# Tailless blended-wing cargo and camera drone

**Who needs it and why**
- Emergency and survey teams need to send supplies to remote airstrips and watch the ground on the way, without a crew on board.
- The product is a tailless, blended-wing unmanned aircraft that uses ordinary paved runways.
- Volume: 6 a year.

**What it carries**
- 50 kg of cargo, including a case of 450 x 400 x 250 mm.
- A two-axis camera turret: 190 mm ball, 3 kg, four M5 threads on a 120 mm circle. It must see ahead and straight down.

**Performance and loads**
- Cruise at 180 km/h.
- Limit load 3.8 g at full take-off mass.
- Landing at 2 m/s sink.
- Brakes hold the aircraft at full static thrust.

**Size and mass**
- Span up to 8 m, length up to 4.5 m, and height up to 2.3 m when standing level.
- Travels by road in sections, none wider than 3 m.
- Take-off mass up to 225 kg.

**Safety**
- An engine fire must not reach fuel or cargo.
- Ground crew can stop the engine from outside, away from propeller and exhaust, while the flight controls stay powered.
- One blown fuse or shorted wing circuit must not stop the controls of both wings.

**Environment and interfaces**
- Stands and flies in rain.
- 28 V electrical system.
- Earthing socket for a 6.35 mm aircraft plug, used during fuelling.
- Must stand level on a hangar floor for rigging checks.

**Left open**
- Structure, materials, engine, landing gear, processes and suppliers.

# The design

## Loads that size the aircraft

1. **Flight.** I work at 200 kg. Lift at the limit is 200 x 9.81 x 3.8 = 7.46 kN. The cargo presses on its floor with 50 x 9.81 x 3.8 = 1.86 kN.
2. **Landing.** The energy is ½ x 200 x 2² = 400 J. Over two main strokes of 80 mm that is 2.5 kN a wheel on average, so I take 2.9 kN up. Wheel spin-up adds 2.3 kN aft, 3.7 kN together. The nose wheel gets 2.1 kN.

## Where the heavy things go

3. **Pusher engine, cargo near the balance point.** An engine in the nose would put propeller and exhaust ahead of the camera. Behind, it leaves the nose to turret and battery, which balance it. Cargo lies ahead of the wing joint and the tank sits at the joint, so burning fuel moves the balance little.
4. **Balance is the price of having no tail.** The centre of gravity may lie only between about 1,915 and 2,005 mm behind the nose, an estimate to be tested. Light flights carry a 1.9 kg steel weight in the nose; above 20 kg of cargo it comes out. Five degrees of washout help to trim the wing.
5. **Fixed legs.** A retracted main strut, 670 mm long, would have to cross the tank bay or enter the wing joint, in a body about 180 mm deep there. Fixed legs cost drag and visibility.

## Taking the wings off

6. **One tube through the body.** Spread by plan area, each outer wing lifts 7.46/2 x 0.413 = 1.54 kN at 1.06 m: 1,630 N m. The 7075 joiner, 59.8 mm outside and 55 mm inside, has a section modulus of 5,970 mm³, so it sees 273 MPa, about half its strength. A 50 x 2.5 mm tube would see 386 MPa and lose that margin. A 20 mm pin, 230 mm aft of the joiner, stops each wing turning; two M8 screws hold it on.

## Skins and frame for six a year

7. **Carbon sandwich skins, 1.5 mm.** They need only one-sided moulds and a vacuum bag. Metal skins of this double curvature would need forming tools. Solid laminate of equal thickness would weigh 1.5 mm x 1,500 kg/m³ = 2.25 kg/m², against 0.75.
8. **Slotted birch plywood inside.** Laser-cut slots locate the frame without large jigs. 7075 goes where loads gather: spar caps, root ribs, leg mounts and beam doublers.

## Legs and brakes

9. **Main strut.** Drag and the wheel's 180 mm trailing distance give 2,311 x 0.555 + 2,889 x 0.18 = 1,800 N m under the lower block. The wheel's sideways offset adds 2,889 x 0.124 = 360 N m across that, so 1,840 N m in all. A 40 mm 7075 tube with a 7 mm wall sees about 360 MPa. A 4 mm wall would see about 500 MPa, roughly yield. The strut has no cross hole at the lower block.
10. **Nose leg.** A chromed steel piston slides in an acetal guide, around an oil damper. Two bearings, 185 mm apart, take the drag; at full stroke the lower sees 4.7 kN against its radial rating of 6.1 kN. It also takes 1.6 kN of thrust, so the pair of loads is to be tested.
11. **Brakes.** Static thrust of 600 N needs 600 x 0.11/2 = 33 N m a wheel. A caliper pulled by a spring of 2.2 mm wire would give about 36 N m, a thin margin that wet pads can use up. One of 2.4 mm wire pulls 142 N instead of 96, so I expect 36 x 142/96 = 53 N m from a caliper rated at 60. The brake servo gives up to 1.7 N m on the way, against 2.9 peak, and holds 0.9, against 1.4 rated.

## Control forces

12. **Elevons.** At cruise pressure, 1,530 Pa, and full 25 degrees, I estimate 1,530 x 0.25 m² x 0.165 m x 0.25 = 16 N m. The servo gives 10 N m rated and 20 N m peak, so full travel at cruise is only momentary. At peak torque and full travel, the 35 mm arm loads the pushrod with 20/(0.035 x cos 25°) = 630 N; its ends are rated at 5 kN.
13. **Rudders.** The same estimate gives about 5.7 N m, against 4 rated and 8 peak, so full rudder can't be held at cruise either.
14. **Steering.** Scrubbing the standing tyre needs about 0.8 x 400 N x 20 mm = 6 N m. It has a servo of the elevons' type to itself.

## Engine heat, fuel and fire

15. **Drive.** A bought 40 kW rotary engine with reduction gear turns a 900 mm propeller at 4,500 rpm: 85 N m, with tips at 212 m/s.
16. **Cooling.** The radiator hangs under the belly. It should shed 26 kW in a climb but 18 kW standing, against 24 kW at full power. Long full-power ground runs are therefore ruled out; how long a short one may last has to be worked out before the brakes are tested. The climb's 2 kW to spare rests on estimates and is to be tested.
17. **Separation.** Stainless sheet, 0.4 mm, faces the rear beam, keels and tail former around the engine. A baffle closes the cowling's section. An aluminium screen parts tank from cargo.

## Wiring and hoses

18. **Separate wing circuits.** Each wing has its own fuses, loom and isolated data bus, with a locking plug at the root. Looms run through the rib holes. Each wing takes up to 8 A, through a 20 A supply fuse at the battery, a lead and a board rail of its own; on one shared supply fuse, both wings would stop together. The autopilot draws on both rails.
19. **Stop button.** It sits in a drained well by the right leading edge; the exhaust leaves on the left. It breaks the coil current of a relay on the distribution board, which then opens and cuts ignition, fuel pump and starter, not the controls. Without that relay the button would do nothing.
20. **Hoses.** Coolant passes the belly in grommets. Hoses and looms cross the firewall in stainless steel bushes packed with fire sealant, because rubber ones would burn out and let fire through to the tank. The fuel hose has a fire sleeve behind the firewall. The air hose is corrugated stainless steel, as a burnt one would leave a 50 mm hole. The aluminium gussets' tabs would melt out of their slots there, so the steel baffle has two legs that cover the slots on the tank's side.

## Making

- **Skins, panels, sills, flanges:** carbon laid up in moulds or over plugs, so each shape must release from one side.
- **Most ribs, all beams and floors:** laser-cut plywood, flat, with tabs and slots; precise holes drilled in jigs.
- **Flat metal fittings:** laser-cut, then drilled, reamed or tapped where needed.
- **Blocks, knees, elbows:** milled 7075. **Struts, pins, hubs:** turned.
- **Servo and leg covers, fairings, ducts:** sintered PA12, which needs no tool at this volume.
- **Engine frame:** welded steel tube and plate.
- **Bought:** engine, propeller, radiator, fans, tank, servos, dampers, tyres, calipers, bearings, turret, battery, autopilot, radio, distribution board with its parts.

## Assembly and service

1. Bond the slotted frame into the lower skin; add edge strips and nose sill.
2. Fit legs and steering while the body is open, then bond on the upper skin.
3. Fit baffle, radiator, engine, intake wall and tank.
4. Lift the turret in from below and screw it down from above; fit battery and electronics through the nose opening.
5. Build wings and winglets, slide them on the joiner, bolt and plug them.
6. Set travels, balance, then close the covers.

The nose panel (14 screws), cargo hatch (12) and cowling (16) open for service. The tank comes out only with wings and joiner off.

## Check against the brief

- **50 kg cargo:** floor load worked at 1.86 kN; to be tested.
- **Case:** met; the opening is 530 x 470 mm, with about 300 mm of height, for a case of 450 x 400 x 250 mm.
- **Turret:** met; its screws match and it tilts from 10 degrees up to 90 down.
- **180 km/h:** to be tested.
- **3.8 g:** joiner 273 MPa; laminate and bonds to be tested.
- **2 m/s landing:** strut about 360 MPa; drop test needed.
- **Brake hold:** 53 against 33 N m, so wet pads may lose a third of their grip; to be tested in the wet without cargo, when the tyres may slide first. Empty, at about 132 kg, the aircraft weighs 1.3 kN, and thrust shifts 600 x 0.93/1.7 = 330 N of it to the unbraked nose wheel. The main tyres then need a grip of at least 600/970 = 0.62, against about 0.5 on wet paving: missed there. A nose wheel brake, or chocks if the buyer allows them, has to be worked out before release.
- **Size:** met; span 7.20 m of 8, length about 4.03 m of 4.5 with probe, height 2.03 m of 2.3.
- **Road sections:** met; the body is 2.63 m wide, of 3 allowed, with the joiner drawn out.
- **Mass:** about 200 kg by estimate; to be weighed.
- **Fire and rain:** barriers, drains and seals are in place, also at the firewall's openings (20); to be tested.
- **Outside stop:** the relay's coil current runs through the button, so a press, or a broken lead, stops the engine while the controls' rails stay live; to be tested.
- **Wing circuits:** met by the layout. A blown supply fuse stops one wing at most, where one shared 60 A fuse would stop both; to be tested with a short in each wing. Battery, autopilot and distribution board are still single units.
- **28 V and earthing:** met; battery and generator feed 28 V rails, and the socket takes the 6.35 mm plug and is bonded to fuel coupling, vent, tank and engine.
- **Standing level:** met, on two 230 mm boxes under the main wheels. Each tyre stands in the middle of a 440 mm lid, 220 mm from its edges; with the boxes 130 mm further forward it would stand only 90 mm from the rear one. A loose chock ahead of the nose wheel keeps it from rolling forward only. Backward, the aircraft can still roll off on to someone, so safe standing is missed: each lid needs fixed stops ahead of and behind its tyre. Their height and fastening have to be worked out, and the model doesn't have them.
- **Known weakness:** exposed legs, turret and propeller mean this is no low-signature aircraft.

## Next steps

Release waits for these tests:

1. The stop button with the engine running, a short in each wing's circuit, and the firewall's openings in a flame.
2. The brakes in the wet, without cargo, once the nose wheel brake or chocks, and the longest full-power run on the ground, are worked out.
3. A drop at 2 m/s of sink, and laminate and bonds at 3.8 g.

The first rigging check waits for the stops on the boxes' lids.

design.py (build123d, millimetres) builds the pieces and their assembly, and ends with product, the parts list, where each made piece names the folder of its shop programs. Its other words: bodies: what moves as one, the first standing still; joins: how the copies of a body hold; joints: a tree, each at 0 in the pose drawn; stops: copies that meet at the end of a range; loops: pins that close a linkage; springs: their two ends; cables: drawn only; order: each copy with the way it comes from, and how far; show: about six seconds of the product at work; beside: lies by the product; carries: the load of its use; yearly: how many are made in a year; spec: the ratings, loads, sizes and flows of such a product; drives: what moves each axis; tools: tool points with their payload; balances: it walks, flies, swims or balances. Part 1 of 6:

FILE: design.py
"""Tailless blended-wing drone, 7.2 m span: x along the span (+x is its left), y aft from the nose, z up from the floor."""

import math
from bisect import bisect
from collections import defaultdict
from contextlib import contextmanager
from functools import cache
from types import SimpleNamespace

from build123d import *


# Laminates, sheet and bond lines
CARBON = "fabric"
SKIN = 1.5  # sandwich: 160 g twill at 45 degrees each side of 1.2 foam, 0.75 kg/m2; glass plies replace the core at edges and screws
LAMINATE = 1  # of flaps, sills, joining strips and flanges: two plies of 120 g on a bulking mat, 0.5 kg/m2
COWL_T = 2  # two plies of 120 g each side of 1.5 foam, 1 kg/m2
PATCH_T, SCREEN_T = 1, 0.4  # aluminium behind each fitting on the back, and ahead of the tank
PLY, THIN_PLY = 6, 4  # ribs and panels of birch aircraft plywood
BOND = 0.15
EDGE_LAP = 15  # of the joining strip inside a leading edge, on each skin
FLANGE_R, BODY_FLANGE, WING_FLANGE = 3, (20, 14), (14, 8)  # bonding angles: their corner, and their legs on the skin and on the web
NUT_PLATE_D, NUT_PLATE_L = 18, 40  # bonded behind each M4 screw of a hatch or cover: round on the solid sills, with two lugs on the skin's thin inner face
BATTEN_T, BATTEN_H = THIN_PLY, 26  # under the widest panels
LAP = 0.1  # between sheets that lie on each other
TAIL_HALF = LAMINATE + BOND / 2  # of a flap's trailing edge
SLOT_PLAY = 0.1  # round a tab or in a half lap
LEAST_SLOT = 0.75  # of the thickness: the laser cuts none narrower, so thin tabs sit on the floor of theirs under a fillet of glue
TENON = (0.3, 0.7)  # shares of a web's height between which its tab lies
THIN_WALL = 0.8  # of the hinge rods
LEAD = 0.5  # chamfer of bores and shaft ends
DOUBLER_T = 2  # 7075 on the plywood, where the wing's loads gather
FITTED, FITTED_L = 8, 50  # reamed holes, and the shoulder screws in them that keep a leg from turning
TEE_NUT_D = {4: 5.5, 5: 6.5}  # holes for tee nuts
BEARING_FIT = 0.02  # interference of ball bearings, on the diameter
CLEAR = {3: 3.4, 4: 4.5, 5: 5.5, 6: 6.6, 8: 9}  # ISO 273 medium
PITCH = {3: 0.5, 4: 0.7, 5: 0.8, 6: 1, 8: 1.25, 12: 1.75}

# Outer shape. Rows: place along the span, nose y, tail y, nose z, tail z, thickness above and below the chord
JOINT_X, WING_TIP_X = 1300, 3510
BODY_ROWS = [
    (0, 0, 2900, 790, 960, 298, 238),
    (100, 64, 2894, 791, 960, 296, 232),
    (200, 215, 2874, 797, 962, 288, 217),
    (350, 495, 2820, 826, 967, 256, 199),
    (520, 835, 2730, 878, 974, 200, 181),
    (705, 1150, 2618, 930, 981, 144, 165),
    (900, 1400, 2525, 967, 986, 101, 137),
    (1100, 1590, 2488, 984, 988, 69, 92),
    (JOINT_X, 1735, 2535, 990, 990, 56, 56),
]  # NACA four-digit thickness
WING_ROWS = [BODY_ROWS[-1], (WING_TIP_X, 3170, 3788, 1102, 1156, 32, 32)]  # 5 degrees of washout trim the tailless wing
WINGLET_ROWS = [(0, 0, 620, 0, 0, *WING_ROWS[1][5:]), (798, 383, 747, 0, 0, 19, 19)]  # square to the chord of the wing's tip
WINGLET_TOP, TIP_CAP_WALL = 2025, 2
CORNER_R = 60  # centre line of the bend from wing to winglet
SEAM = 0.3  # each side of a joint between skins
COWL_ROWS = [(1820, 150, 1172), (2000, 215, 1272), (2200, 256, 1352), (2400, 266, 1381), (2600, 250, 1372), (2750, 205, 1343), (2850, 160, 1305)]  # y, half width, crown z
COWL_FOOT, COWL_FLANGE, COWL_LIFT = 12, 22, COWL_T + LAP
COWL_SCREWS_Y = range(1860, 2830, 135)
GILLS_Y, GILLS_UP, GILL_D = (2320, 2355, 2390), (0.02, 0.065, 0.11, 0.155), 24  # behind the firewall, at shares of the arch; the propeller draws their air over the silencer and out of the open tail
INTAKE_Y, INTAKE_T, INTAKE_FOOT, INTAKE_RIBS_X = 1880, 1.6, 36, (45, 105)  # a wall closes the hump behind its mouth, ahead of the tank
INTAKE_Z, AIR_PORT_Z, AIR_BORE, AIR_HOSE_D = 1155, 1286, 45, 50  # the engine's air hose leaves it well over the rain, and passes the firewall

# Openings in the body
NOSE_RIM = [(0, 668, -200), (194, 876, 55), (62, 1060, 260)]  # arcs of the rim seen from ahead: x, z, radius
NOSE_PANEL_END, NOSE_SEAM, NOSE_TILT = 1140, 8, 40  # the bright sill shows in the seam; panel and sill leave their tools leaning so far forward
NOSE_SCREWS_XZ, NOSE_SCREWS_XY = [(100, 863), (202, 843), (274, 947)], [(299, 680), (299, 900), (299, 1120), (90, 1120)]
SILL_OUT, SILL_IN, SILL_HALF = 18, 35, 336
HATCH_Y, HATCH, HATCH_R, HATCH_SEAM = 1490, (600, 540), 40, 1
HATCH_SCREWS = [(x, y) for x in (-284, 284) for y in (-200, 0, 200)] + [(x, y) for x in (-200, 0, 200) for y in (-254, 254)]
BAY_Y, BAY = 2212, (400, 536)  # under the cowling; with wings and joiner off, as for transport, the tank lifts out through it
LAMP_V = [(0, 108), (62, 330), (90, 600), (-90, 600), (-62, 330)]  # the nose lamp's triangle, from above
WINDOW_Y, WINDOW_TILT, WINDOW, WINDOW_T = 350, 21, (210, 570), 1.8  # 2 mm sheet thins as it is drawn
STRIP_X, STRIP_Z, STRIP_W, STRIP_T, STRIP_LEAD_D = (755, 955), (994, 999), 12, 4, 6  # light strips in the leading edge
GNSS_AT, BLADE_AT, ALTIMETER_AT = (520, 1850), (0, 900), (0, 1400)
FUELLING_AT, EARTH_AT, VENT_AT = (-298, 2037), (-315, 2200), (-325, 2200)  # all in the tank's bay
TAG_T, TAG_L = 0.5, 19  # of the earthing tags
WELL_AT, WELL, WELL_DEPTH, WELL_WALL, WELL_SCREW_Y = (-798, 1560), (70, 120), 30, 2, 48  # by the right leading edge: the wing lies between hand and propeller, the exhaust blows to the left
WELL_SWITCHES_Y, WELL_DRAIN = (-24, 28), (-21, 48)  # stop button and master switch
DRAINS, DRAIN_D, VENT_D = [(0, 760), (0, 1165), (0, 1200), (0, 1480), (0, 1572), (0, 1947), (0, 2303), (148, 2303), (0, 2631)], 8, 6  # at each bay's lowest point, level and parked
BLEND_DRAINS = [(386, 1165), (386, 1200), (386, 1500), (572, 1400), (732, 1550), (890, 1720), (380, 1947), (842, 1947), (987, 1947), (380, 2306), (612, 2306), (862, 2306), (1092, 2306), (380, 2631)]
BAY_VENTS_AT, BAY_VENT_D = [(-290, 1990), (290, 2240)], 20  # the tank's bay is aired from below, in at the front and out at the rear
SKIN_DOUBLERS = {"Antenna doubler": (12.4, 44), "Switch doubler": (16.4, 50)}  # hole and outside
HOSE_D, HOSE_AT, FAN_LEAD_AT, FAN_LEAD_D = 26, (75, 2409), (0, 2500), 9  # through the belly
STEM_D, BIG_STEM_D = 12, 16  # threads of antennas and lamps, and of switches and the fuel coupling: M12 x 1, M16 x 1
LEG_HATCH_AT, LEG_HATCH, LEG_HATCH_SCREW_Y, LEG_COVER_T = (877, 1993), (90, 78), 31, 2.4  # over each main leg's bolts

# Body frame: place and thickness
KEEL_X, BLEND_RIB_X, END_RIB_T = 355, 877, 8
KEEL_FLANGE_Y, BATTEN_END = 700, 1908  # where the keels' flanges begin; they and the battens end at the front beam's flange
BATTENS = {"Upper batten 1": (560, 1, 1184, BATTEN_END), "Upper batten 2": (720, 1, 1330, BATTEN_END), "Lower batten 1": (560, -1, 1184, BATTEN_END), "Lower batten 2": (720, -1, 1330, BATTEN_END),
           "Hatch batten": (100, 1, 1262, 1718), "Panel batten": (130, 1, 660, 1090)}  # x, side, first and last y
TAIL_RIBS_X, TAIL_RIB_HOLES = (600, 850, 1080), ([(2317, 2420), (2440, 2550)], [(2317, 2400)], [(2317, 2360)])
LEG_RIBS_X, LEG_RIB_T, LEG_RIB_HOLES, LEG_RIB_LOW_HOLE = (805, 950), 3, [(1972, 2012), (2195, 2245)], (2075, 2170, 945)  # 7075; only the inner one has the hole under the joiner
CLEAT, CLEAT_Z, CLEAT_BOLTS = (25, 25, 2, 76), 975, [(16, -24), (16, 24)]  # legs, wall and length of the angles that bolt both faces of each leg rib to both beams
NOSE_BULKHEAD_Y, NOSE_BULKHEAD_T, NOSE_BULKHEAD_X, NOSE_BULKHEAD_TOP = 616, 12, 388, 960
NOSE_WEB_X, NOSE_WEB_HOLES, NOSE_WEB_TENON = 64, [(860, 925), (1020, 1095)], (0.06, 0.16)  # two webs take the nose leg's drag back to the bay's bulkhead
NOSE_WEB_HORN, NOSE_WEB_R, NOSE_WEB_FALL, LIMBERS_Y = (668, 880, 742), 60, (980, 735), (760, 1160)  # end and top of the horn, its toe and the fillet there; where the top leaves the tray, and its last height
NOSE_POST, NOSE_POST_BOLT = (25, 40, 4, 224), (27, 15)  # legs, wall and length of the angles under the blocks' bolts; their own bolts, from each block
BAY_BULKHEAD_Y, BAY_BULKHEAD_X = 1180, 690
FRONT_BEAM_Y, REAR_BEAM_Y, BEAM_T = 1935, 2290, 9
TAIL_FORMER_Y, TAIL_FORMER_X, BEARER_Y = 2620, 520, 1560
DECK_Z, CARGO_Z, TANK_FLOOR_Z = 770, 790, 850
DECK_HALF, TRAY_HALF, TANK_FLOOR_HALF = 300, 250, 210
DECK_NOTCH, TRAY_PORT, STRAP_SLOTS = 40, (200, 880), (520, 190)
DECK_TAB, TRAY_TAB, FLOOR_TAB, TAB_W = 265, 205, 120, 50  # x of the tabs
KEEL_END, KEEL_HOLES = 2760, [(700, 900), (930, 1140), (1220, 1440), (1470, 1680), (1710, 1890), (2340, 2580)]  # none beside the tank
KEEL_LOW_HOLES, BAY_LOW_HOLES, LOW_RAIL = [(720, 900), (930, 1140), (1220, 1440), (1470, 1620)], [(90, 230), (260, 420)], 25  # under the floors
BLEND_RIB_HOLES, END_RIB_HOLES = [(1480, 1665), (1700, 1885)], [(1770, 1910), (1955, 1982), (2028, 2058), (2240, 2270), (2312, 2346)]
DECK_WINDOW, TRAY_WINDOWS = (185, 260, 400, 575), [(105, 225, 1020, 1145), (-225, -105, 1020, 1145), (140, 225, 660, 835)]
FLOOR_HOLES, FLOOR_HOLE_D = [(x, y) for x in (60, 180) for y in (-250, -125, 125, 250)], 80
NOSE_BULKHEAD_HOLES, NOSE_BULKHEAD_LOW_HOLES, NOSE_BULKHEAD_DIP = [(200, 310)], [(100, 250)], 340
BAY_BULKHEAD_HOLES, BELLY_PORT_Z = [(25, 165), (190, 320), (390, 520), (545, 630)], 700
FRONT_BEAM_HOLES = [(40, 165), (195, 320), (400, 560), (595, 745), (990, 1095), (1130, 1245)]
REAR_BEAM_HOLES, DOUBLER_X = [(410, 560), (630, 745)], 372
FACED_HOLES, FACED_MARGIN = [(-265, -170), (-95, 95), (170, 265)], 50  # in the rear beam's plywood, where its steel facing closes them
TAIL_FORMER_HOLES, BEARER_HOLES = [(20, 105), (170, 315), (390, 470)], [(15, 85), (155, 225)]
FIREWALL_SHOULDER, FIREWALL_PORTS, LOOM_PORT, PORT_D = 1230, [(108, 1130)], (300, 925), 24
FIREWALL_HALF, FIREWALL_TOP, FIREWALL_FOOT, FACING_T = 180, 1345, 930, 0.4
BAFFLE_LAP, BAFFLE_GAP, BAFFLE_SCREWS, SEAL = 28, 7, [(166, 1090), (166, 1210), (60, 1321), (150, 928), (150, 1022)], (16, 4)  # the baffle and its seal close the cowling's section
BAFFLE_LEG = (122, 160, 915)  # sides and foot of the legs that cover the gussets' slots, whose tabs would melt in a fire
SCREEN, SCREEN_PORT, AIR_PORT_D = (338, 872, 1080), (290, 975), AIR_HOSE_D + 6  # half width, foot and top of the sheet on the front beam
GUSSET_X, GUSSET_T, GUSSET_TOP, GUSSET_TOE, GUSSET_TABS, GUSSET_HOLES = 135, 3, 1285, (2410, 1030), [(945, 1005), (1210, 1270)], [(2330, 2450), (2480, 2590)]
GUSSET_WINDOW = [(2345, 1082, 26), (2328, 1175, 11)]
HANGER, HANGER_BOLTS = (2381, 2437, 816), [(2393, 828), (2425, 828)]  # the gusset's lug for the radiator: its ends and its foot

# Wing joint
JOINER_Y, JOINER_Z, JOINER_D, JOINER_WALL, JOINER_HALF = 2140, 997, 60, 2.5, 1600  # 7075: 270 MPa at 200 kg and 3.8 g, half of its strength
JOINER_GROUND, HINGE_GROUND = 0.1, 0.025  # off the radius of the tubes, for a sliding fit
SLEEVE_D, SLEEVE_WALL, SLEEVE_CAP_T = 64, 1.8, 3
ROOT_BOLTS_Y, ROOT_PIN_Y, ROOT_PLUG_Y, ROOT_Z = (2075, 2220), 2370, 2005, 990
ROOT_PIN_D, ROOT_PIN_L, ROOT_PIN_SHANK, SOCKET_D = 20, 22, 16, 20
JOINT_COVER_X, JOINT_COVER_S, JOINT_OPENING_X, JOINT_OPENING_S = (1301, 1500), (0.01, 0.69), (1290, 1478), (0.26, 0.64)
JOINT_SCREWS = [(1318, 0.08), (1318, 0.24), (1318, 0.665), (1489, 0.08), (1489, 0.36), (1489, 0.665)]  # x, share of the chord

# Wings and winglets inside
SPAR_S, SPAR_HOLE_D, CAP_T = 0.2, 30, 3
SPAR_DOUBLER_L, CAP_KEYS, CAP_KEY_L = 450, (45, 80, 115, 150, 185, 220, 255, 290, 385, 420), 10  # the doubler's keys stand in slots of both caps
CAP_FOOT, CAP_PIN, CAP_PIN_Y, CAP_PIN_PLAY = (30, 40), (4, 12), 8, 0.4  # at the corner each cap widens to a foot, which is bonded over two dowels in the rib
STRINGER, STRINGER_SINK = (10, 11, 0.8), {1: 0.3, -1: 0.15}  # flange, web and wall of the angles that keep the skins from buckling
STRINGER_X, STRINGERS = 1560, {1: (2020, (0.36, 0.53)), -1: (1220, (0.45,))}  # above and below: length, shares of the chord
END_T, JOINER_RIB_T, CORNER_T, TOP_RIB_T = 5, 4, 8, 3  # aluminium ribs at the root, the joiner's end, the corner and the winglet's top
FITTING_T = 5  # hinge ribs, horns and arms
HINGE_D, BUSH_D, FLAP_PLAY = 8, 10, 1.5
FLAG_T, FLAG_L, FLAG_SLOT, ROD_GRIP = 2, 17, (10.8, 8.3), 14  # the flag that keeps a hinge rod, and the end left to pull it by
SHROUD = 12  # the skins end so far ahead of a hinge
FLAP_WEB_Y, FLAP_WEB_T, FLAP_NOSE, TAIL_LAND = 28, 4, 60, 22
HORN_NOTCH, LUG_R, LUG_SHOULDER = 14, 9, (5, 12)
LUG_BRACKET, LUG_BOLTS, LUG_TRAY_SCREW = (25, 25, 3, 36), (-11, 11), 18.5  # legs, wall and length of the angle that bolts the elevon's middle hinge to its servo's tray
TRAY_T, TRAY_TIP, TRAY_TAPER, TRAY_RAIL = 4, 14, 150, 11
BIG_SERVO = SimpleNamespace(name="Large servo", size=(110, 70, 30), holes=(88, 58), screw=35, rated=10, peak=20)
SMALL_SERVO = SimpleNamespace(name="Small servo", size=(80, 50, 22), holes=(60, 40), screw=30, rated=4, peak=8)
WING_SIZES = dict(name="Wing", flap_name="Elevon", rows=WING_ROWS, ribs_x=(1600, 1900, 2240, 2575, 2910, 3250), spar_t=PLY, edge_lap=EDGE_LAP, hinge_s=0.76, flap_x=(1925, 3430),
                  rear_gap=30, horn_at=772, flap_ribs=(385, 1240), servo=BIG_SERVO, margins=(14, 21), ends_t=(END_T, CORNER_T), cap_w=(32, 12), cap_sink={1: (0.8, 0.9), -1: (1.1, 1.25)})
WINGLET_SIZES = dict(name="Winglet", flap_name="Rudder", rows=WINGLET_ROWS, ribs_x=(290, 540), spar_t=PLY, edge_lap=10, hinge_s=0.7, flap_x=(60, 750),
                     rear_gap=24, horn_at=40, flap_ribs=(380,), servo=SMALL_SERVO, margins=(10, 10), ends_t=(CORNER_T, TOP_RIB_T), cap_w=(12, 8), cap_sink={1: (0.3, BOND), -1: (0.3, BOND)})
RIB_HOLES_S = [(0.06, 0.14), (0.26, 0.44), (0.47, 0.63)]  # shares of the chord
CAP_GAP = 20  # from the end of a panel to the free end of its spar caps
ROOT_HOLES_S, CORNER_HOLES_S = [(0.04, 0.165), (0.235, 0.3), (0.635, 0.68)], [(0.255, 0.34), (0.445, 0.493), (0.555, 0.63)]
TOP_HOLES_S = [(0.07, 0.16), (0.25, 0.41), (0.43, 0.58)]
LOOM_S, LAMP_LEAD_S, LOOM_D = 0.52, 0.11, 16  # the looms' way through the end ribs
FLAP_RANGE = 25

# One linkage serves elevons, rudders, steering and throttle
ARM_R, ARM_TIP_R, ROD_L, ARM_AT, SERVO_AT, SQUARE, SQUARE_HOLE = 35, 7, 130, 5, 14, 7, 7.08
ROD_END_H, ROD_END_THREAD, BALL_D, BALL_W = 27, 11, 11.1, 8  # ISO 12240-4, M5
PUSHROD_L = ROD_L - 2 * ROD_END_H + 18
COVER_T, COVER_LAP, BLISTER = 1.6, 16, (-14, 17, 52, 47)  # the blister's sides, reach ahead of the servo's shaft, and depth

# Winglet corner
ELBOWS_Y, ELBOW_L, ELBOW_HALF, ELBOW_FOOT, ELBOW_WEB = (122, 245), 56, 26, 10, 8  # the first joins the spars
FAIRING_SPLIT = ELBOWS_Y[1]
ELBOW_SCREWS = [(y, r) for y in (-19, 19) for r in (-14, 14)]
FAIRING_WALL, FAIRING_SCREW_Y, FAIRING_PAD = 1.2, 8, 32
TIP_LAMP_Y, TIP_LAMP_ANGLE, TIP_LAMP_R, TIP_LAMP_D, TIP_LAMP_WALL = 185, 18, 108, 48, 5

# Wheels: rim for a 2.80/2.50-4 tyre, 6003 bearings
TYRE_R, TYRE_W, RIM_D, RIM_LIP_D, RIM_W, RIM_T = 110, 65, 102, 122, 42, 3
BEAD_D, VALVE_R, VALVE_D, VALVE_L, VALVE_SLOT, VALVE_SLOT_DEPTH = 101.6, 42.5, 7, 28, 10, 4  # the tube's bent valve comes out between the rim's halves
HUB_D, HUB_W, HUB_BORE, HUB_FLANGE_D, HUB_FLANGE_T, WHEEL_BOLT_R = 44, 50, 31, 72, 6, 30
AXLE_D, SPACER_D, WHEEL_BEARING = 17, 22, (17, 35, 10)
DISC_D, DISC_BORE, DISC_T, DISC_X, CARRIER_D = 120, 50, 3, 49, 70

# Main legs: X outboard, Y aft, Z up the strut, from the knee
BOX, BOX_H, BOX_T, LID_T, BOX_FINGER, BOX_AT = 440, 230, 3, 12, 80, (1000, 2260)  # the tyres stand in the middle of the lids
SPLAY, STRUT_D, STRUT_WALL, STRUT_ENDS, STRUT_BACK = 3, 40, 7, (25, 695), 31
STRUT_FOOT_BORE = (30, 125)  # where it bends least
LEG_Y = 2080  # puts the axles behind the centre of gravity at any load
KNEE_X, KNEE_W, KNEE_L, KNEE_TOP, KNEE_BOLT_Z = 918, 48, 52, 65, 46
ARM_X, ARM_T, ARM_BOSS_R, AXLE_AT, WHEEL_X = 26, 16, 22, (180, -15), 95
PIVOT_D, PIVOT_BUSH, PIN_SEAT_D, AXLE_NECK_D = 20, (20, 23, 16.5, 30, 1.5), 22, 26
PIN_FLANGE_D, PIN_FLANGE_T, PIN_SCREW_R = 43, 5, 16.5  # the flanges of pivot and axle keep them square to the arm
LUG_AT, COLLAR_AT, COLLAR_H = (110, 30), (48, 285), 28  # the damper's eyes
LEG_BLOCKS_Z, LEG_BLOCKS_H, LEG_BLOCK_W, LEG_SCREW_X = (555, 680), (30, 20), 86, 32
KEEPER_L, KEEPER_BOSS = 60, 37  # the upper block's shoulder screw bears in both its walls, and the block reaches so far aft for its thread
LEG_PLATE_T, LEG_PLATE_Z, LEG_PLATE_RAIL, LEG_PLATE_TAB, LEG_PLATE_WINDOW = 14, (888, 1046), 44, 30, 56
BACKING_T = 3
ARM_SWING = 26
DAMPER_PIN_D, DAMPER_PIN_L, DAMPER_SEAT, DAMPER_TUBE_L, MAIN_SPRING = 10, 30, 38, 150, SimpleNamespace(wire=7.5, outer=46, coils=12)

# Brakes, from the axle
CALIPER_Y, CALIPER_HALF, CALIPER_OUT, CALIPER_SCREWS, BRACKET_T, BRACKET_SCREW = (39, 80), 20, 59, [(70, 13), (70, -13)], 4, (-36, 2)
BRAKE_LEVER_Y, BRAKE_SERVO_AT, BRAKE_POST_Y, BRAKE_POST_D, BRAKE_X = 52, (78, 62), 98, 4, 0
BRAKE_SERVO_CASE, BRAKE_SERVO_HOLES = (-10, 10, -10.1, 30.3), [(x, y) for x in (-5, 5) for y in (-14.65, 34.85)]  # standard servo, 49.5 x 10
BRAKE_PULL, LEVER_SWING, BRAKE_SPRING = 85, 12, SimpleNamespace(wire=2.4, outer=15, coils=16, preload=1)  # 142 N and 53 N m a wheel; the arm ends near dead centre, with 0.9 N m on the servo

# Nose leg
NOSE_LEG_BACK, STEER_RANGE, NOSE_STROKE = 44, 30, 80
FORK_W, FORK_T, CROWN_Z, CROWN_H, CROWN_L = 73, 6, 250, 40, 56
FORK_SCREWS = [(y, z) for y in (-17, 17) for z in (-10, 10)]
PISTON_D, PISTON_BORE, PISTON_HEAD_H, GUIDE_L, GUIDE_LIP = 35, 30, 25, 120, 4
BARREL_D, BARREL_BORE, STEER_BEARING = 58, 44, (50, 65, 7)
STEER_BLOCKS_Z, STEER_BLOCK_H, STEER_BLOCK_W, STEER_SCREW_X = (665, 837), 20, 120, 48  # undersides
PLUG_L, PLUG_FLANGE, PLUG_BOLT_DOWN, PLUG_SCREW_R = 48, 6, 34, 13
LINK_L, LINK_T, LINK_R, LINK_Y, LINK_LUG, LINK_PIN_D, LINK_PLAY = 70, 5, 9, 46, 46, 8, 0.2
STEER_COLLAR_D, STEER_COLLAR_H, STEER_COLLAR_FLOOR, STEER_COLLAR_SCREW = 72, 30, 4, 19
LEG_SLEEVE_D, LEG_SLEEVE_TOP, LEG_SLEEVE_RING, GUARD_WALL = 80, 610, 5, 1.8  # the sleeve on the barrel and the guard on the fork telescope, as one even column
GUARD_LAP, GUARD_BACK, GUARD_SCREW_X, GUARD_GRIP = 6, 22, 16, 4  # the guard is open behind, for the torque links
NOSE_SPRING = SimpleNamespace(wire=6, outer=39, coils=20, preload=12)
CARTRIDGE_D, CARTRIDGE_TOP, CARTRIDGE_ROD, CARTRIDGE_EYE, PLUG_BOLT_D = 22, 480, 8, (16, 24), 6.2  # the oil damper inside piston and spring
CHOCK, CHOCK_X, CHOCK_MITRE, CHOCK_GAP = (155, 60, 110), 37, 40, 4

# Engine, propeller and fuel
THRUST_Z, ENGINE_Y, PROP_Y, PROP_R, PROP_HUB, PROP_PITCH, PROP_PARKED = 1160, 2400, 2960, 450, (110, 60), 1150, 4
PROP_BOLT_R, PROP_SPIGOT, PROP_FLANGE_T, CRUSH_T, SPINNER_R, SPINNER_TIP, SPINNER_L, SPINNER_T = 37.5, 25, 16, 6, 54, 8, 74, 1  # six M8 on a 75 circle
SPINNER_POST_D, SPINNER_LAP = 14, 5
FRAME_T, FRAME_BOLT, FRAME_FOOT, FRAME_HEAD, ISOLATOR_AT, ISOLATOR, ISOLATOR_STUD = 5, 98, 74, 56, 80, (40, 30), 23
FRAME_TUBE_D, FRAME_TUBE_WALL = 20, 1.5
RADIATOR, RADIATOR_Z, CORE, CORE_X = (480, 200, 50), 712, (216, 180), 112  # under the belly: two cores of this size, so far from the middle
DUCT_ROWS, DUCT_WALL, DUCT_FLANGE = [(250, 208, -62, 38, 30), (130, 212, -72, 58, 26)], 1.6, 3  # ahead of the core, width, floor, roof, corner
CORE_SCREWS, FAN_D, FAN_L, SHROUD_L = [(x, y) for x in (-80, 80) for y in (-96, 96)], 190, 48, 48
STUB_D, STUB_L, ENGINE_STUB = 18, 24, (30, 9, -112)  # for hose of 18 bore
AIR_STUB = (-6, 136, 167)  # of the air filter box, from the engine's mounting face
THROTTLE_AT, THROTTLE_RANGE = (40, 195, 122), 35  # from the engine's mounting face
EXHAUST_AT, EXHAUST_SCREWS = (130, 130, 30), (-32, 32)
CAN_AT, CAN_D, CAN_L, SHIELD_GAP = (34, -88), 64, 220, 7  # from the port
TAIL_PIPE_Y, TAIL_PIPE_D, TAIL_PIPE_L, TAIL_PIPE_AIR = -75, 28, 216, 18  # it blows sideways, half a metre ahead of the propeller
TAIL_PIPE_NOTCH = (249, ENGINE_Y + EXHAUST_AT[1] + TAIL_PIPE_Y, TAIL_PIPE_D / 2 + TAIL_PIPE_AIR)  # x at its top, y, half width
TANK, TANK_LUGS = (390, 330, 185), [(x, y) for x in (-180, 180) for y in (-150, 150)]
SUMP, SUMP_DEPTHS, TANK_CROWN = (290, 280), (86, 32), (-150, 195, -134, -15, 209)  # the crown's sides, ends and top
PUMP_PLUG, TANK_STUD = (0, 22, 14), (-24, 0, 14)  # beside the pump's outlet
TANK_INLET, TANK_VENTS, TANK_PUMP = (-174, -75, 135), [(-150, 110, TANK[2]), (-128, -115, TANK_CROWN[4])], (150, -75, TANK_CROWN[4])

# Equipment
TURRET_Y, TURRET_Z, TURRET_R, TURRET_SCREW_R, TURRET_PORT_D, TURRET_DOWN = 300, 602, 95, 60, 40, 20
BOARD, BOARD_T, BOARD_HOLES, BOARD_AT, BOARD_POST = (250, 110), 2, [(120, 50), (36, 33)], (0, 800), 10
BOARD_SOCKET, BOARD_FUSE, BOARD_RELAY = (14, 12, 12), (40, 16, 16), (26, 26, 22)  # width, length, height over the board; five fuses to a block
FOOT_T, FOOT_OUT = 4, 8  # of boxes that are screwed down: flange, and its holes beyond the case
UNITS = {  # size, place on its panel
    "Battery": ((300, 130, 150), (0, 450)), "Autopilot": ((68, 64, 40), (0, 960)), "Data radio": ((110, 76, 30), (-150, 960)), "Servo regulator": ((70, 44, 22), (150, 960)),
    "Engine controller": ((120, 80, 32), (0, 1062)), "Generator controller": ((80, 120, 42), (-184, 760)), "Nose lamp": ((70, 44, 120), (0, 178)), "Pitot probe": ((20, 40, 24), (0, 75)),
}
TRAY_UNITS = ["Autopilot", "Data radio", "Servo regulator", "Engine controller", "Generator controller"]
PITOT_L, AIR_BARBS = 240, {"Pitot probe": [(0, -8), (0, 8)], "Autopilot": [(24, -10), (18, -22)]}  # total and static pressure
TRIM, TRIM_Y, TRIM_SCREW_X, TRIM_HOLE_D, CARGO_Y = (160, 50, 30), 127, 65, 7, 1650  # 1.9 kg of flat bar for flights without cargo; the cargo's middle
BOARD_PLUGS = {  # keyed sockets with locking screws; the service rail's supply comes in on two studs
    "supply": (-103, 0), "payload": (-100, -44), "lamps": (-76, -44), "starter": (-46, -44), "engine": (-12, -44), "service bus": (22, -44), "brakes": (56, -44), "steering": (90, -44),
    "right wing": (-93, 44), "right bus": (-54, 44), "radio": (-24, 44), "height": (0, 44), "fans": (24, 44), "left bus": (54, 44), "left wing": (93, 44), "stop": (103, 0),
    "right supply": (-74, 0), "left supply": (74, 0),
}


# ---------------------------------------------------------------- The outer shape

X, Y, Z = Vector(1, 0, 0), Vector(0, 1, 0), Vector(0, 0, 1)
UP = (Align.CENTER, Align.CENTER, Align.MIN)
sin, cos, tan = (lambda a, f=f: f(math.radians(a)) for f in (math.sin, math.cos, math.tan))


def lerp(a, b, f):
    return a + (b - a) * f


def spaced(a, b, n):
    return [lerp(a, b, k / n) for k in range(n + 1)]


def mirrored(points):
    return [(s * x, *rest) for x, *rest in points for s in ((1, -1) if x else (1,))]


def polar(r, n, start=0):
    return [(r * cos(start + 360 * k / n), r * sin(start + 360 * k / n)) for k in range(n)]


def facing(at, way):
    return Plane(Vector(at), z_dir=Vector(way))


def fair(xs, ys, first, last):
    """A draughtsman's spline through the points, with the given slopes at its ends."""
    n = len(xs) - 1
    h = [b - a for a, b in zip(xs, xs[1:])]
    d = [(b - a) / w for a, b, w in zip(ys, ys[1:], h)]
    m = [first, *d[1:], last]
    for _ in range(40):
        for i in range(1, n):
            m[i] = (3 * (h[i] * d[i - 1] + h[i - 1] * d[i]) - h[i] * m[i - 1] - h[i - 1] * m[i + 1]) / (2 * (h[i - 1] + h[i]))

    def value(x):
        i = min(max(bisect(xs, x) - 1, 0), n - 1)
        t = (x - xs[i]) / h[i]
        return (1 + 2 * t) * (1 - t) ** 2 * ys[i] + t * t * (3 - 2 * t) * ys[i + 1] + h[i] * t * (1 - t) * ((1 - t) * m[i] - t * m[i + 1])

    return value


def slopes(a, b):
    return [(q - p) / (b[0] - a[0]) for p, q in zip(a[1:], b[1:])]


def naca(u):
    """Share of the full thickness at u squared of the chord."""
    return 2.969 * u - 1.26 * u**2 - 3.516 * u**4 + 2.843 * u**6 - 1.036 * u**8


def even_spline(points):
    return Edge.make_spline([Vector(p) for p in points], parameters=list(range(len(points))))


class Surface:
    """Sections across one axis, faired through rows. A subclass gives outer(a, t, part): the point at t on the section at a."""

    def __init__(self, rows, skin=SKIN, first=None, last=None):
        self.skin = skin
        places, *columns = zip(*rows)
        curves = [fair(places, *c) for c in zip(columns, first or slopes(*rows[:2]), last or slopes(*rows[-2:]))]
        self.row = cache(lambda a: [c(abs(a) if first else a) for c in curves])

    def normal(self, a, t, part):
        p = [v - w for v, w in zip(self.outer(a + 0.01, t, part), self.outer(a - 0.01, t, part))]
        q = [v - w for v, w in zip(self.outer(a, t + 1e-5, part), self.outer(a, t - 1e-5, part))]
        n = (p[1] * q[2] - p[2] * q[1], p[2] * q[0] - p[0] * q[2], p[0] * q[1] - p[1] * q[0])
        return [v * self.outward(part) / math.hypot(*n) for v in n]

    def point(self, a, t, part, depth=0):
        """The same, at a depth under the surface."""
        n = self.normal(a, t, part)
        n[self.across] = 0
        return tuple(p - v * depth / sum(w * w for w in n) for p, v in zip(self.outer(a, t, part), n))

    def shell(self, places, outer=0, inner=None, **which):
        """The sheet between two depths, lofted through the sections at these places."""
        wires = []
        for a in places:
            top, under = self.section(a, outer, **which), self.section(a, inner or self.skin, **which)
            wires.append(Wire([*top, Edge.make_line(top[-1] @ 1, under[-1] @ 1), *under[::-1], Edge.make_line(under[0] @ 0, top[0] @ 0)]))
        return Solid.make_loft(wires, ruled=len(places) == 2)


class Foil(Surface):
    """Body, wing or winglet: aerofoils across X. side is 1 above and -1 below; u runs from nose to tail."""

    across = 0

    def outward(self, side):
        return side

    def outer(self, x, u, side):
        nose, tail, z0, z1, up, down = self.row(x)
        return x, lerp(nose, tail, u * u), lerp(z0, z1, u * u) + side * ((up if side > 0 else down) * naca(u) + lerp(LAP, self.skin + BOND / 2, u * u))

    def section(self, x, depth, side, span=None, lap=0):
        """lap: it begins so far round the nose, on the other side. Without a span it is a whole skin's, whose edge is bevelled inside for the adhesive."""
        marks = span(x) if span else (self.rise(x, depth / 3, side), 0.25, 0.5, 0.75, 1)
        runs = [[self.point(x, u, side, depth) for u in spaced(a, b, 20 if span else 6)] for a, b in zip(marks, marks[1:])]
        beyond = [[self.point(x, u, -side, depth) for u in spaced(self.rise(x, lap, -side), 0, 5)[:-1]] + runs[0][:1]] if lap else []
        return [even_spline(points) for points in beyond + runs]

    def rise(self, x, height, side):
        """Where the section's nose has left the chord by this height."""
        return height / (2.969 * self.row(x)[4 if side > 0 else 5])

    def swept(self, places):
        """The frame of a moulding that lies along the leading edge."""
        start, end = self.chord(places[0], 0), self.chord(places[-1], 0)
        return Plane(start, x_dir=end - start, z_dir=(end - start).cross(Y))

    def edge_strip(self, lap):
        """The part of a section that the joining strip lines."""
        return dict(side=1, span=lambda x: (0, self.rise(x, lap, 1)), lap=lap)

    def behind_strip(self, x, lap):
        return max(self.point(x, self.rise(x, lap, side), side, LINING[1])[1] for side in (1, -1)) + LAMINATE

    def chord(self, x, s):
        nose, tail, z0, z1, *_ = self.row(x)
        return Vector(x, lerp(nose, tail, s), lerp(z0, z1, s))

    def u_at(self, x, value, side, depth=0, axis=1):
        """Where the section reaches this y (axis 1), or near its nose this z (axis 2)."""
        if axis == 1 and not depth:
            nose, tail, *_ = self.row(x)
            return math.sqrt(max(value - nose, 0) / (tail - nose))
        low, high, sign = 0, 1 if axis == 1 else 0.5, 1 if axis == 1 else side
        for _ in range(20):
            u = (low + high) / 2
            low, high = (u, high) if sign * (self.point(x, u, side, depth)[axis] - value) < 0 else (low, u)
        return u

    def height(self, x, y, side, depth=0):
        return self.point(x, self.u_at(x, y, side, depth), side, depth)[2]

    def spot(self, x, value, side, axis=1):
        """The tangent plane at a place on the outside."""
        u = self.u_at(x, value, side, axis=axis)
        normal = Vector(self.normal(x, u, side))
        return Plane(self.outer(x, u, side), x_dir=Y.cross(normal), z_dir=normal)

    def band(self, y0, y1, side):
        return lambda x: (self.u_at(x, y0, side), self.u_at(x, y1, side))


class Cowl(Surface):
    """The hump: sections across Y, each a flange, a foot and half an ellipse that stand on the body's back."""

    across, rise = 1, 12

    def outward(self, part):
        return -1

    def outer(self, y, t, part):
        half, crown = self.row(y)
        side, f = (1, 1 - t) if part > 0 else (-1, t)
        if part == 0:
            angle = lerp(180 - self.rise, self.rise, t)
            x, h = half * cos(angle), sin(angle)
        elif abs(part) == 1:
            x, h = side * lerp(lerp(half + COWL_FOOT, half / cos(self.rise), f), half * lerp(1 / cos(self.rise), cos(self.rise), f), f), f * f * sin(self.rise)
        else:
            x, h = side * (half + COWL_FOOT + COWL_FLANGE * (1 - f)), 0
        back = lambda x: BODY.outer(x, BODY.u_at(x, y, 1), 1)[2] + COWL_LIFT / BODY.normal(x, BODY.u_at(x, y, 1), 1)[2]
        return x, y, back(x) + h * (crown - back(0))

    def section(self, y, depth):
        spans = [(-2, 0, 1), (-1, 0, 1), *[(0, k / 4, (k + 1) / 4) for k in range(4)], (1, 0, 1), (2, 0, 1)]
        runs = [[self.point(y, t, part, depth) for t in spaced(start, end, 6)] for part, start, end in spans]
        return [even_spline([runs[k - 1][-1] if k else run[0], *run[1:]]) for k, run in enumerate(runs)]


BODY = Foil(BODY_ROWS, first=[0] * 6, last=slopes(*WING_ROWS))
COWL = Cowl(COWL_ROWS, COWL_T)
BODY_SECTIONS, EDGE_SECTIONS = spaced(0, JOINT_X - SEAM, 44), spaced(SILL_HALF + 1, JOINT_X - END_RIB_T - 1, 28)
LINING = (SKIN + BOND, SKIN + BOND + LAMINATE)  # depths of what is bonded inside a skin
COWL_SECTIONS = spaced(COWL_ROWS[0][0], COWL_ROWS[-1][0], 24)


# ---------------------------------------------------------------- Features that many pieces share


def drill(at, along, d, depth):
    add(Solid.make_cylinder(d / 2, depth, facing(at, along)), mode=Mode.SUBTRACT)


def tap(at, along, d, depth):
    """A blind thread, with the tap drill's run-out and point below it."""
    core, end = (d - PITCH[d]) / 2, depth + 3 * PITCH[d]
    add(facing(at, along) * lathe([(0, 0), (d / 2, 0), (d / 2, depth), (core, depth), (core, end), (0, end + core / tan(59))]), mode=Mode.SUBTRACT)


def blind(d, depth):
    """A drilled hole with its point, down from z = 0."""
    return lathe([(0, 0), (0, -depth - d / 2 / tan(59)), (d / 2, -depth), (d / 2, 0)])


def bore(at, along, d, depth):
    """A seat with its lead-in."""
    add(facing(at, along) * lathe([(0, 0), (d / 2 + LEAD, 0), (d / 2, LEAD), (d / 2, depth), (0, depth)]), mode=Mode.SUBTRACT)


def punch(spots, d):
    """Holes square to a curved sheet."""
    add([Solid.make_cylinder(d / 2, 10, spot.offset(-5)) for spot in spots], mode=Mode.SUBTRACT)


def holes(points, d):
    with Locations(*points):
        Circle(d / 2, mode=Mode.SUBTRACT)


def patch(a0, a1, b0, b1, mode=Mode.ADD, r=0):
    """A rectangle by its limits."""
    with Locations(((a0 + a1) / 2, (b0 + b1) / 2)):
        if r:
            RectangleRounded(abs(a1 - a0), abs(b1 - b0), r, mode=mode)
        else:
            Rectangle(abs(a1 - a0), abs(b1 - b0), mode=mode)


def block(x0, x1, y0, y1, z0, z1, r=0):
    solid = Solid.make_box(x1 - x0, y1 - y0, z1 - z0, Plane((x0, y0, z0)))
    return solid.fillet(r, solid.edges()) if r else solid


def rod(at, along, d, length):
    return Solid.make_cylinder(d / 2, length, facing(at, along))


def belt(circles):
    """The face inside a belt laid anticlockwise round circles (x, y, r); a negative r is a hollow, 0 a corner."""
    runs, edges = [], []
    for (x0, y0, r0), (x1, y1, r1) in zip(circles, circles[1:] + circles[:1]):
        angle = math.atan2(y1 - y0, x1 - x0) - math.acos((r0 - r1) / math.hypot(x1 - x0, y1 - y0))
        out = Vector(math.cos(angle), math.sin(angle))
        runs.append((Vector(x0, y0) + out * r0, Vector(x1, y1) + out * r1))
    for k, (start, end) in enumerate(runs):
        if circles[k][2]:
            edges.append(Edge.make_tangent_arc(runs[k - 1][1], runs[k - 1][1] - runs[k - 1][0], start))
        edges.append(Edge.make_line(start, end))
    return Face(Wire(edges))


def corners(profile):
    """A turned outline (r, z), with a third number where the corner is chamfered."""
    points = []
    for k, (r, z, *size) in enumerate(profile):
        for other in (profile[k - 1], profile[(k + 1) % len(profile)]) if size else ():
            f = size[0] / math.dist((r, z), other[:2])
            points.append((lerp(r, other[0], f), lerp(z, other[1], f)))
        points += [] if size else [(r, z)]
    return points


def lathe(profile):
    return Solid.revolve(Face(Wire.make_polygon([(r, 0, z) for r, z in corners(profile)])), 360, Axis.Z)


def ring(bore, outside, z0, z1, edge=0):
    edge = (edge,) * bool(edge)
    return [(bore / 2, z0, *edge), (outside / 2, z0, *edge), (outside / 2, z1, *edge), (bore / 2, z1, *edge)]


def turned(profile):
    with BuildSketch(Plane.XZ) as half:
        Polygon(*corners(profile), align=None)
    revolve(half.sketch, Axis.Z)


def prism(points, plane, w0, w1):
    return Solid.extrude(Face(Wire.make_polygon([plane.from_local_coords((*p, w0)) for p in points])), plane.z_dir * (w1 - w0))


def upright(points):
    """Cuts a skin from above along this outline."""
    return prism(points, Plane.XY, -200, 1500)


def rounded(y, size, r, grow=0):
    """An upright cutter with round corners, on the centre line."""
    w, l = size[0] / 2 - r, size[1] / 2 - r
    return Solid.extrude(belt([(a * w, y + b * l, r + grow) for a, b in ((1, -1), (1, 1), (-1, 1), (-1, -1))]), Z * 1500)


def handed(hand):
    if hand < 0:
        mirror(about=Plane.YZ, mode=Mode.REPLACE)


def rebase(builder, frame):
    """Takes the piece into this frame, which is then its own."""
    add(frame.to_local_coords(builder.part.solid()), mode=Mode.REPLACE)


def centred(t):
    """The sketch plane of a plate that lies evenly about XY."""
    return Plane.XY.offset(-t / 2)


class Web:
    """A flat rib, spar or bulkhead between the skins: a runs along it, v up it. It has a lightening hole over each of its spans."""

    shares, stack = TENON, None  # stack: the web that it makes together with its doubler, whose tab it shares

    def __init__(self, foil, plane, t, spans=(), margin=0, floor=-math.inf, roof=math.inf, limit=None, **others):
        self.plane, self.t, self.spans, self.margin, self.floor, self.roof = plane, t, spans, margin, floor, roof
        vars(self).update(others)
        self.limit = limit or (lambda x, y, side: foil.height(x, y, side, foil.skin + BOND))

    def at(self, a, v, w=0):
        return self.plane.origin + self.plane.x_dir * a + self.plane.y_dir * v + self.plane.z_dir * w

    def edge(self, a, side):
        found = []
        for w in (-self.t / 2, self.t / 2):
            v = 0
            for _ in range(1 if self.plane.y_dir.Z > 1 - 1e-9 else 3):
                p = self.at(a, v, w)
                v += (self.limit(p.X, p.Y, side) - p.Z) / self.plane.y_dir.Z
            found.append(v)
        return min(found) if side > 0 else max(found)

    def middle(self, a):
        return (self.edge(a, 1) + self.edge(a, -1)) / 2

    def meets(self, other, v=0, w=0, face=0):
        """Where the line at v and w passes a face of the other web: -1 behind, 1 in front, 0 its middle."""
        return (other.at(0, 0, face * other.t / 2) - self.at(0, v, w)).dot(other.plane.z_dir) / self.plane.x_dir.dot(other.plane.z_dir)

    def through(self, other):
        """The first and last a at which this web is inside the other."""
        a = self.meets(other)
        found = [self.meets(other, self.edge(a, s), w * self.t / 2, f) for s in (1, -1) for w in (1, -1) for f in (1, -1)]
        return min(found), max(found)

    def outline(self, a0, a1, n=30):
        places = [lerp(a0, a1, (1 - cos(180 * k / n)) / 2) for k in range(n + 1)]
        top, bottom = ([Vector(a, self.edge(a, side)) for a in places] for side in (1, -1))
        run = Edge.make_spline if n > 1 else lambda ends: Edge.make_line(*ends)
        add(Face(Wire([run(bottom), Edge.make_line(bottom[-1], top[-1]), run(top[::-1]), Edge.make_line(top[0], bottom[0])])))
        self.lighten()

    def lighten(self):
        for a0, a1 in self.spans:
            (low0, high0), (low1, high1) = self.room(a0), self.room(a1)
            r = min(0.4 * min(high0 - low0, high1 - low1, a1 - a0), 30)
            add(belt([(a0 + r, low0 + r, r), (a1 - r, low1 + r, r), (a1 - r, high1 - r, r), (a0 + r, high0 - r, r)]), mode=Mode.SUBTRACT)

    def room(self, a):
        margin = self.margin(a) if callable(self.margin) else self.margin
        return max(self.edge(a, -1) + margin, self.floor), min(self.edge(a, 1) - margin, self.roof)

    def eye(self, k, along=0, up=0):
        """A point in a lightening hole, from its middle."""
        a0, a1 = self.spans[k]
        return self.at((a0 + a1) / 2 + along, (sum(self.room(a0)) + sum(self.room(a1))) / 4 + up)

    def window(self, guest, v0, v1, up=0, down=0, wider=0):
        """Room for the strip v0 to v1 of another web, opened upward or downward if asked."""
        points = [guest.at(guest.meets(self, v, w, f), v, w) - self.plane.origin for v in (v0, v1) for w in (-guest.t / 2, guest.t / 2) for f in (1, -1)]
        line = self.plane.z_dir.cross(guest.plane.z_dir)
        lean = (math.degrees(math.atan2(line.dot(self.plane.y_dir), line.dot(self.plane.x_dir))) + 45) % 90 - 45
        a, b = ([p.dot(way.rotate(Axis((0, 0, 0), self.plane.z_dir), lean)) for p in points] for way in (self.plane.x_dir, self.plane.y_dir))
        with Locations(Rot(Z=lean)):
            patch(min(a) - SLOT_PLAY, max(a) + SLOT_PLAY + wider, min(b) - SLOT_PLAY - down, max(b) + SLOT_PLAY + up, Mode.SUBTRACT)

    def notch(self, plane, xs, ys, side, width=0):
        """Opens the top (1) or the bottom (-1) for a bar that runs along the z of this plane and fills xs by ys."""
        starts = [plane.from_local_coords((x, y, 0)) for x in xs for y in ys]
        points = [p + plane.z_dir * ((self.at(0, 0, f * self.t / 2) - p).dot(self.plane.z_dir) / plane.z_dir.dot(self.plane.z_dir)) for p in starts for f in (1, -1)]
        a, v = zip(*[tuple(self.plane.to_local_coords(p))[:2] for p in points])
        floor, more = side * (min(side * h for h in v) - SLOT_PLAY), max(width - max(a) + min(a), 2 * SLOT_PLAY) / 2
        patch(min(a) - more, max(a) + more, floor, floor + side * 30, Mode.SUBTRACT)

    def half_lap(self, other, side, wider=0):
        """A slot from the top (1) or the bottom (-1), for a web that has the opposite one."""
        lower, upper = (self, other) if side > 0 else (other, self)
        a = lower.meets(upper)
        v = (lower.at(a, lower.middle(a)) - other.plane.origin).dot(other.plane.y_dir)
        self.window(other, v, v, up=400 * (side > 0), down=400 * (side < 0), wider=wider)

    def tenon(self, host):
        web = self.stack or self
        a = web.meets(host)
        return [lerp(web.edge(a, -1), web.edge(a, 1), f) for f in self.shares]

    def tab(self, host, end):
        """A tab at the start (-1) or the end (1), which stays inside the host's far face."""
        far = math.copysign(1, end * self.plane.x_dir.dot(host.plane.z_dir))
        reach = min(end * self.meets(host, v, w * self.t / 2, far) for v in self.tenon(host) for w in (1, -1))
        patch(self.through(host)[end < 0] - 3 * end, end * (reach - BOND), *self.tenon(host))

    def mortise(self, guest):
        lying_flat = abs(guest.plane.z_dir.dot(self.plane.y_dir)) > 0.9
        self.window(guest, *guest.tenon(self), **{"up" if lying_flat else "wider": max(LEAST_SLOT * self.t - guest.t, 0)})


class Strip(Web):
    """A web that doesn't reach the skins: half(a) is its half width, rise(a) its middle."""

    def __init__(self, plane, t, half, rise=lambda a: 0):
        self.plane, self.t, self.spans, self.edge = plane, t, (), lambda a, side: rise(a) + side * half(a)


def rib(foil, x, t, *holes, **limits):
    return Web(foil, Plane((x, 0, 0), x_dir=Y, z_dir=X), t, *holes, **limits)


def near_skin(x, y, side):
    """Where the body's skins slope across a web's edge, its bond line is thinner at the near face."""
    return BODY.height(x, y, side, SKIN + BOND / 2)

class Flange:
    """A moulded angle that bonds one face of a web (1 or -1) to the skin. Its leg on the web is notched for the webs that cross it, and that on the lower skin for a horn."""

    def __init__(self, foil, web, face, legs, places, crossing, horns=()):
        self.foil, self.web, self.face, (self.width, self.leg), self.places, self.crossing, self.horns = foil, web, face, legs, places, crossing, horns

    def below(self, a, out, side, depth):
        """The point so far out from the web's face, and so deep under the bond to the skin."""
        w = self.face * (self.web.t / 2 + BOND + out)
        line = Web(self.foil, self.web.plane.offset(w), 0, limit=lambda x, y, side: self.foil.height(x, y, side, LINING[0] + depth))
        return line.at(a, line.edge(a, side))

    def section(self, a, depth, side):
        out, up, r = self.web.plane.z_dir * self.face, self.web.plane.y_dir * side, FLANGE_R - depth
        centre = self.below(a, FLANGE_R, side, FLANGE_R)
        turn = (self.below(a, FLANGE_R + 1, side, FLANGE_R) - centre).get_angle(up)
        corner = [centre + (up * sin(angle) - out * cos(angle)) * r for angle in spaced(0, turn, 4)[:-1]]
        land = [self.below(a, w - r * cos(turn), side, depth) for w in spaced(FLANGE_R, self.width + FLANGE_R * cos(turn), 3)]
        return [Edge.make_line(corner[0] - up * self.leg, corner[0]), even_spline(corner + land[:1]), even_spline(land)]

    def notches(self, side):
        """The corners of each, at the height of the leg on the skin."""
        for other, way in [(web, -1) for web in self.crossing] + [(horn, 1) for horn in self.horns if side < 0]:
            a0, a1 = self.web.through(other)
            inner = [self.below(a, 2 * FLANGE_R, side, LAMINATE / 2) for a in (a0 - 1, a1 + 1)]
            yield inner + [p + self.web.plane.z_dir * (way * self.face * self.width) for p in inner[::-1]]

    def make(self, side, hand=1):
        up = self.web.plane.y_dir * (3 * self.leg)
        with BuildPart() as flange:
            add(Surface.shell(self, self.places, 0, LAMINATE, side=side))
            add([Solid.extrude(Face(Wire.make_polygon([p - up for p in notch])), 2 * up) for notch in self.notches(side)], mode=Mode.SUBTRACT)
            rebase(flange, self.web.plane)
            handed(hand)
        return flange.part

    def relieve(self, other):
        """In the sketch of a crossing web: it stands back where both flanges pass it."""
        ends = [other.meets(Strip(self.web.plane.offset(self.face * w), 0, None)) for w in (0, self.web.t / 2 + self.width + 2)]
        inside = Web(self.foil, other.plane, other.t, limit=lambda x, y, side: self.foil.height(x, y, side, LINING[1] + BOND))
        for side in (1, -1):
            run = Edge.make_spline([Vector(a, inside.edge(a, side)) for a in spaced(*sorted(ends), 4)])
            rim = [run @ 1, run @ 1 + Y * (40 * side), run @ 0 + Y * (40 * side), run @ 0]
            add(Face(Wire([run, *Wire.make_polygon(rim, close=False).edges()])), mode=Mode.SUBTRACT)


def beam(y, t, *holes, **limits):
    return Web(BODY, Plane((0, y, 0), x_dir=X, z_dir=-Y), t, *holes, limit=near_skin, **limits)


# ---------------------------------------------------------------- Body skins and covers

NOSE_SPOTS = [BODY.spot(x, z, 1, axis=2) for x, z in mirrored(NOSE_SCREWS_XZ)] + [BODY.spot(x, y, 1) for x, y in mirrored(NOSE_SCREWS_XY)]
HATCH_SPOTS = [BODY.spot(x, HATCH_Y + y, 1) for x, y in HATCH_SCREWS]
COWL_SPOTS = [BODY.spot(x, y, 1) for x, y in mirrored([(COWL.row(y)[0] + COWL_FOOT + COWL_FLANGE / 2, y) for y in COWL_SCREWS_Y])]
GILL_SPOTS = [facing(COWL.outer(y, t, 0), COWL.normal(y, t, 0)) for y in GILLS_Y for up in GILLS_UP for t in (up, 1 - up)]
COWL_DRAIN_SPOTS = [facing(COWL.outer(INTAKE_Y - DRAIN_D, t, part), COWL.normal(INTAKE_Y - DRAIN_D, t, part)) for t, part in ((0.6, -1), (0.4, 1))]
GNSS_SPOTS = [BODY.spot(*p, 1) for p in mirrored([GNSS_AT])]
FUELLING_SPOT, EARTH_SPOT = BODY.spot(*FUELLING_AT, 1), BODY.spot(*EARTH_AT, 1)
WELL_FLOOR = Plane((*WELL_AT, round(BODY.height(*WELL_AT, 1)) - WELL_DEPTH))
STOP_SPOT, MASTER_SPOT = WELL_SWITCH_SPOTS = [Plane(WELL_FLOOR.origin + Y * y) for y in WELL_SWITCHES_Y]
WELL_SPOTS = [BODY.spot(WELL_AT[0] + a * (WELL[0] + NUT_PLATE_D) / 2, WELL_AT[1] + b * WELL_SCREW_Y, 1) for a in (1, -1) for b in (1, -1)]
VENT_SPOT = Plane(BODY.spot(*VENT_AT, -1).location * Rot(Z=180))
BELLY_SPOTS, DRAIN_SPOTS = [BODY.spot(*BLADE_AT, -1), BODY.spot(*ALTIMETER_AT, -1), VENT_SPOT], [BODY.spot(x, y, -1) for x, y in mirrored(DRAINS + BLEND_DRAINS)]
WELL_DRAIN_SPOT = BODY.spot(WELL_AT[0] + WELL_DRAIN[0], WELL_AT[1] + WELL_DRAIN[1], -1)
BAY_VENT_SPOTS = [Plane(BODY.spot(*p, -1).location * Rot(Z=turn)) for p, turn in zip(BAY_VENTS_AT, (0, 180))]
HOSE_SPOTS, FAN_LEAD_SPOT = [BODY.spot(x, y, -1) for x, y in mirrored([HOSE_AT])], BODY.spot(*FAN_LEAD_AT, -1)
LEG_HATCH_SCREWS = [(LEG_HATCH_AT[0] + a * (LEG_HATCH[0] + NUT_PLATE_D) / 2, LEG_HATCH_AT[1] + b * LEG_HATCH_SCREW_Y) for a in (1, -1) for b in (1, -1)]
LEG_HATCH_SPOTS = [BODY.spot(x, y, 1) for x, y in mirrored(LEG_HATCH_SCREWS)]  # left and right in turn
STRIP_SPOTS = [BODY.spot(x, z, 1, axis=2) for x, z in mirrored([(STRIP_X[0] + 15, STRIP_Z[0])])]
NOSE_SECTIONS, HATCH_SECTIONS = spaced(-SILL_HALF, SILL_HALF, 24), spaced(-340, 340, 14)
NOSE_SPAN, HATCH_SPAN = BODY.band(0, NOSE_PANEL_END + SILL_OUT, 1), BODY.band(HATCH_Y - HATCH[1] / 2 - 40, HATCH_Y + HATCH[1] / 2 + 40, 1)
NOSE_PULL = Plane((0, 0, 0), x_dir=X, z_dir=(0, -sin(NOSE_TILT), cos(NOSE_TILT)))
DOUBLED = SKIN + BOND + PATCH_T
WINDOW_PLANE = Plane(BODY.spot(0, WINDOW_Y, 1).origin, x_dir=X, z_dir=(0, -sin(WINDOW_TILT), cos(WINDOW_TILT)))
PITOT_Z, PITOT_D = BODY_ROWS[0][3], 8

NOSE_LEG_Y = NOSE_BULKHEAD_Y - NOSE_BULKHEAD_T / 2 - NOSE_LEG_BACK
TYRE_ROUND = TYRE_W / 2
KNEE_Z = BOX_H + (TYRE_R - TYRE_ROUND) * cos(SPLAY) + TYRE_ROUND - WHEEL_X * sin(SPLAY) - AXLE_AT[1] * cos(SPLAY)
LEG = Plane((KNEE_X, LEG_Y, KNEE_Z), x_dir=(cos(SPLAY), 0, sin(SPLAY)), z_dir=(-sin(SPLAY), 0, cos(SPLAY)))
STRUT_EXIT = LEG.from_local_coords((0, 0, BODY.height(KNEE_X, LEG.origin.Y, -1) - KNEE_Z))
BELLY_HOLES = [(0, TURRET_Y, 2 * TURRET_R + 10), (0, NOSE_LEG_Y, LEG_SLEEVE_D + 4)]  # x, y, d
STRUT_HOLE = (STRUT_EXIT.X - 3, STRUT_EXIT.Y - 3, STRUT_D + 18)
GROMMETS = {"Hose grommet": (HOSE_D, HOSE_D + 6, SKIN), "Lead grommet": (FAN_LEAD_D, FAN_LEAD_D + 4, SKIN), "Loom grommet": (PORT_D - 5, PORT_D, SCREEN_T)}  # bore, the hole that it sits in, and its grip


def nose_outline(grow):
    """The nose panel's opening seen from ahead, grown all round: a face in x and z."""
    arcs = [(x, z, r + grow) for x, z, r in NOSE_RIM]
    half = [*arcs[1:], (arcs[-1][0] + arcs[-1][2], 1250, 0)]
    return belt([arcs[0], *half, *[(-x, z, r) for x, z, r in half[::-1]]])


def nose_rim(grow):
    """Spots along the rim's left half, from the front."""
    wire, (x, crest, r) = nose_outline(grow).outer_wire(), NOSE_RIM[-1]
    front = sorted((p for p in (wire @ (k / 90) for k in range(90)) if p.X > 12 and p.Y < crest - 10), key=lambda p: p.X / (crest - p.Y))
    spots = [BODY.spot(*p, 1, axis=2) for p in [(0, NOSE_RIM[0][1] - NOSE_RIM[0][2] - grow), *[(p.X, p.Y) for p in front], (x + r + grow, crest)]]
    return spots + [BODY.spot(x + r + grow, y, 1) for y in spaced(spots[-1].origin.Y, NOSE_PANEL_END + grow, 8)[1:]]


def nose_opening(grow, frame, depth=0):
    """Cuts along the frame's z through that rim, taken so deep under the surface."""
    half = [spot.offset(-depth).origin for spot in nose_rim(grow)]
    back = [BODY.spot(x, NOSE_PANEL_END + grow, 1).offset(-depth).origin for x in spaced(half[-1].X, -half[-1].X, 8)[1:-1]]
    rim = [Vector(-p.X, p.Y, p.Z) for p in half[:0:-1]] + half
    flat = lambda points: Edge.make_spline([p - frame.z_dir * (p.dot(frame.z_dir) + 200) for p in points])
    return Solid.extrude(Face(Wire([*[flat(rim).trim(k / 15, (k + 1) / 15) for k in range(15)], flat([rim[-1], *back, rim[0]])])), frame.z_dir * 1500)


def lamp_opening():
    return prism([tuple(NOSE_PULL.to_local_coords(BODY.spot(x, y, 1).origin))[:2] for x, y in LAMP_V], NOSE_PULL, 0, 1500)


def leg_hatch(hand, grow=0):
    return Pos(X=hand * LEG_HATCH_AT[0]) * rounded(LEG_HATCH_AT[1], [size + 2 * grow for size in LEG_HATCH], 10)


def well_opening(grow=0):
    return Pos(X=WELL_AT[0]) * rounded(WELL_AT[1], WELL, 10, grow)


PITOT_SPOT = facing((0, 0, PITOT_Z), -Y)
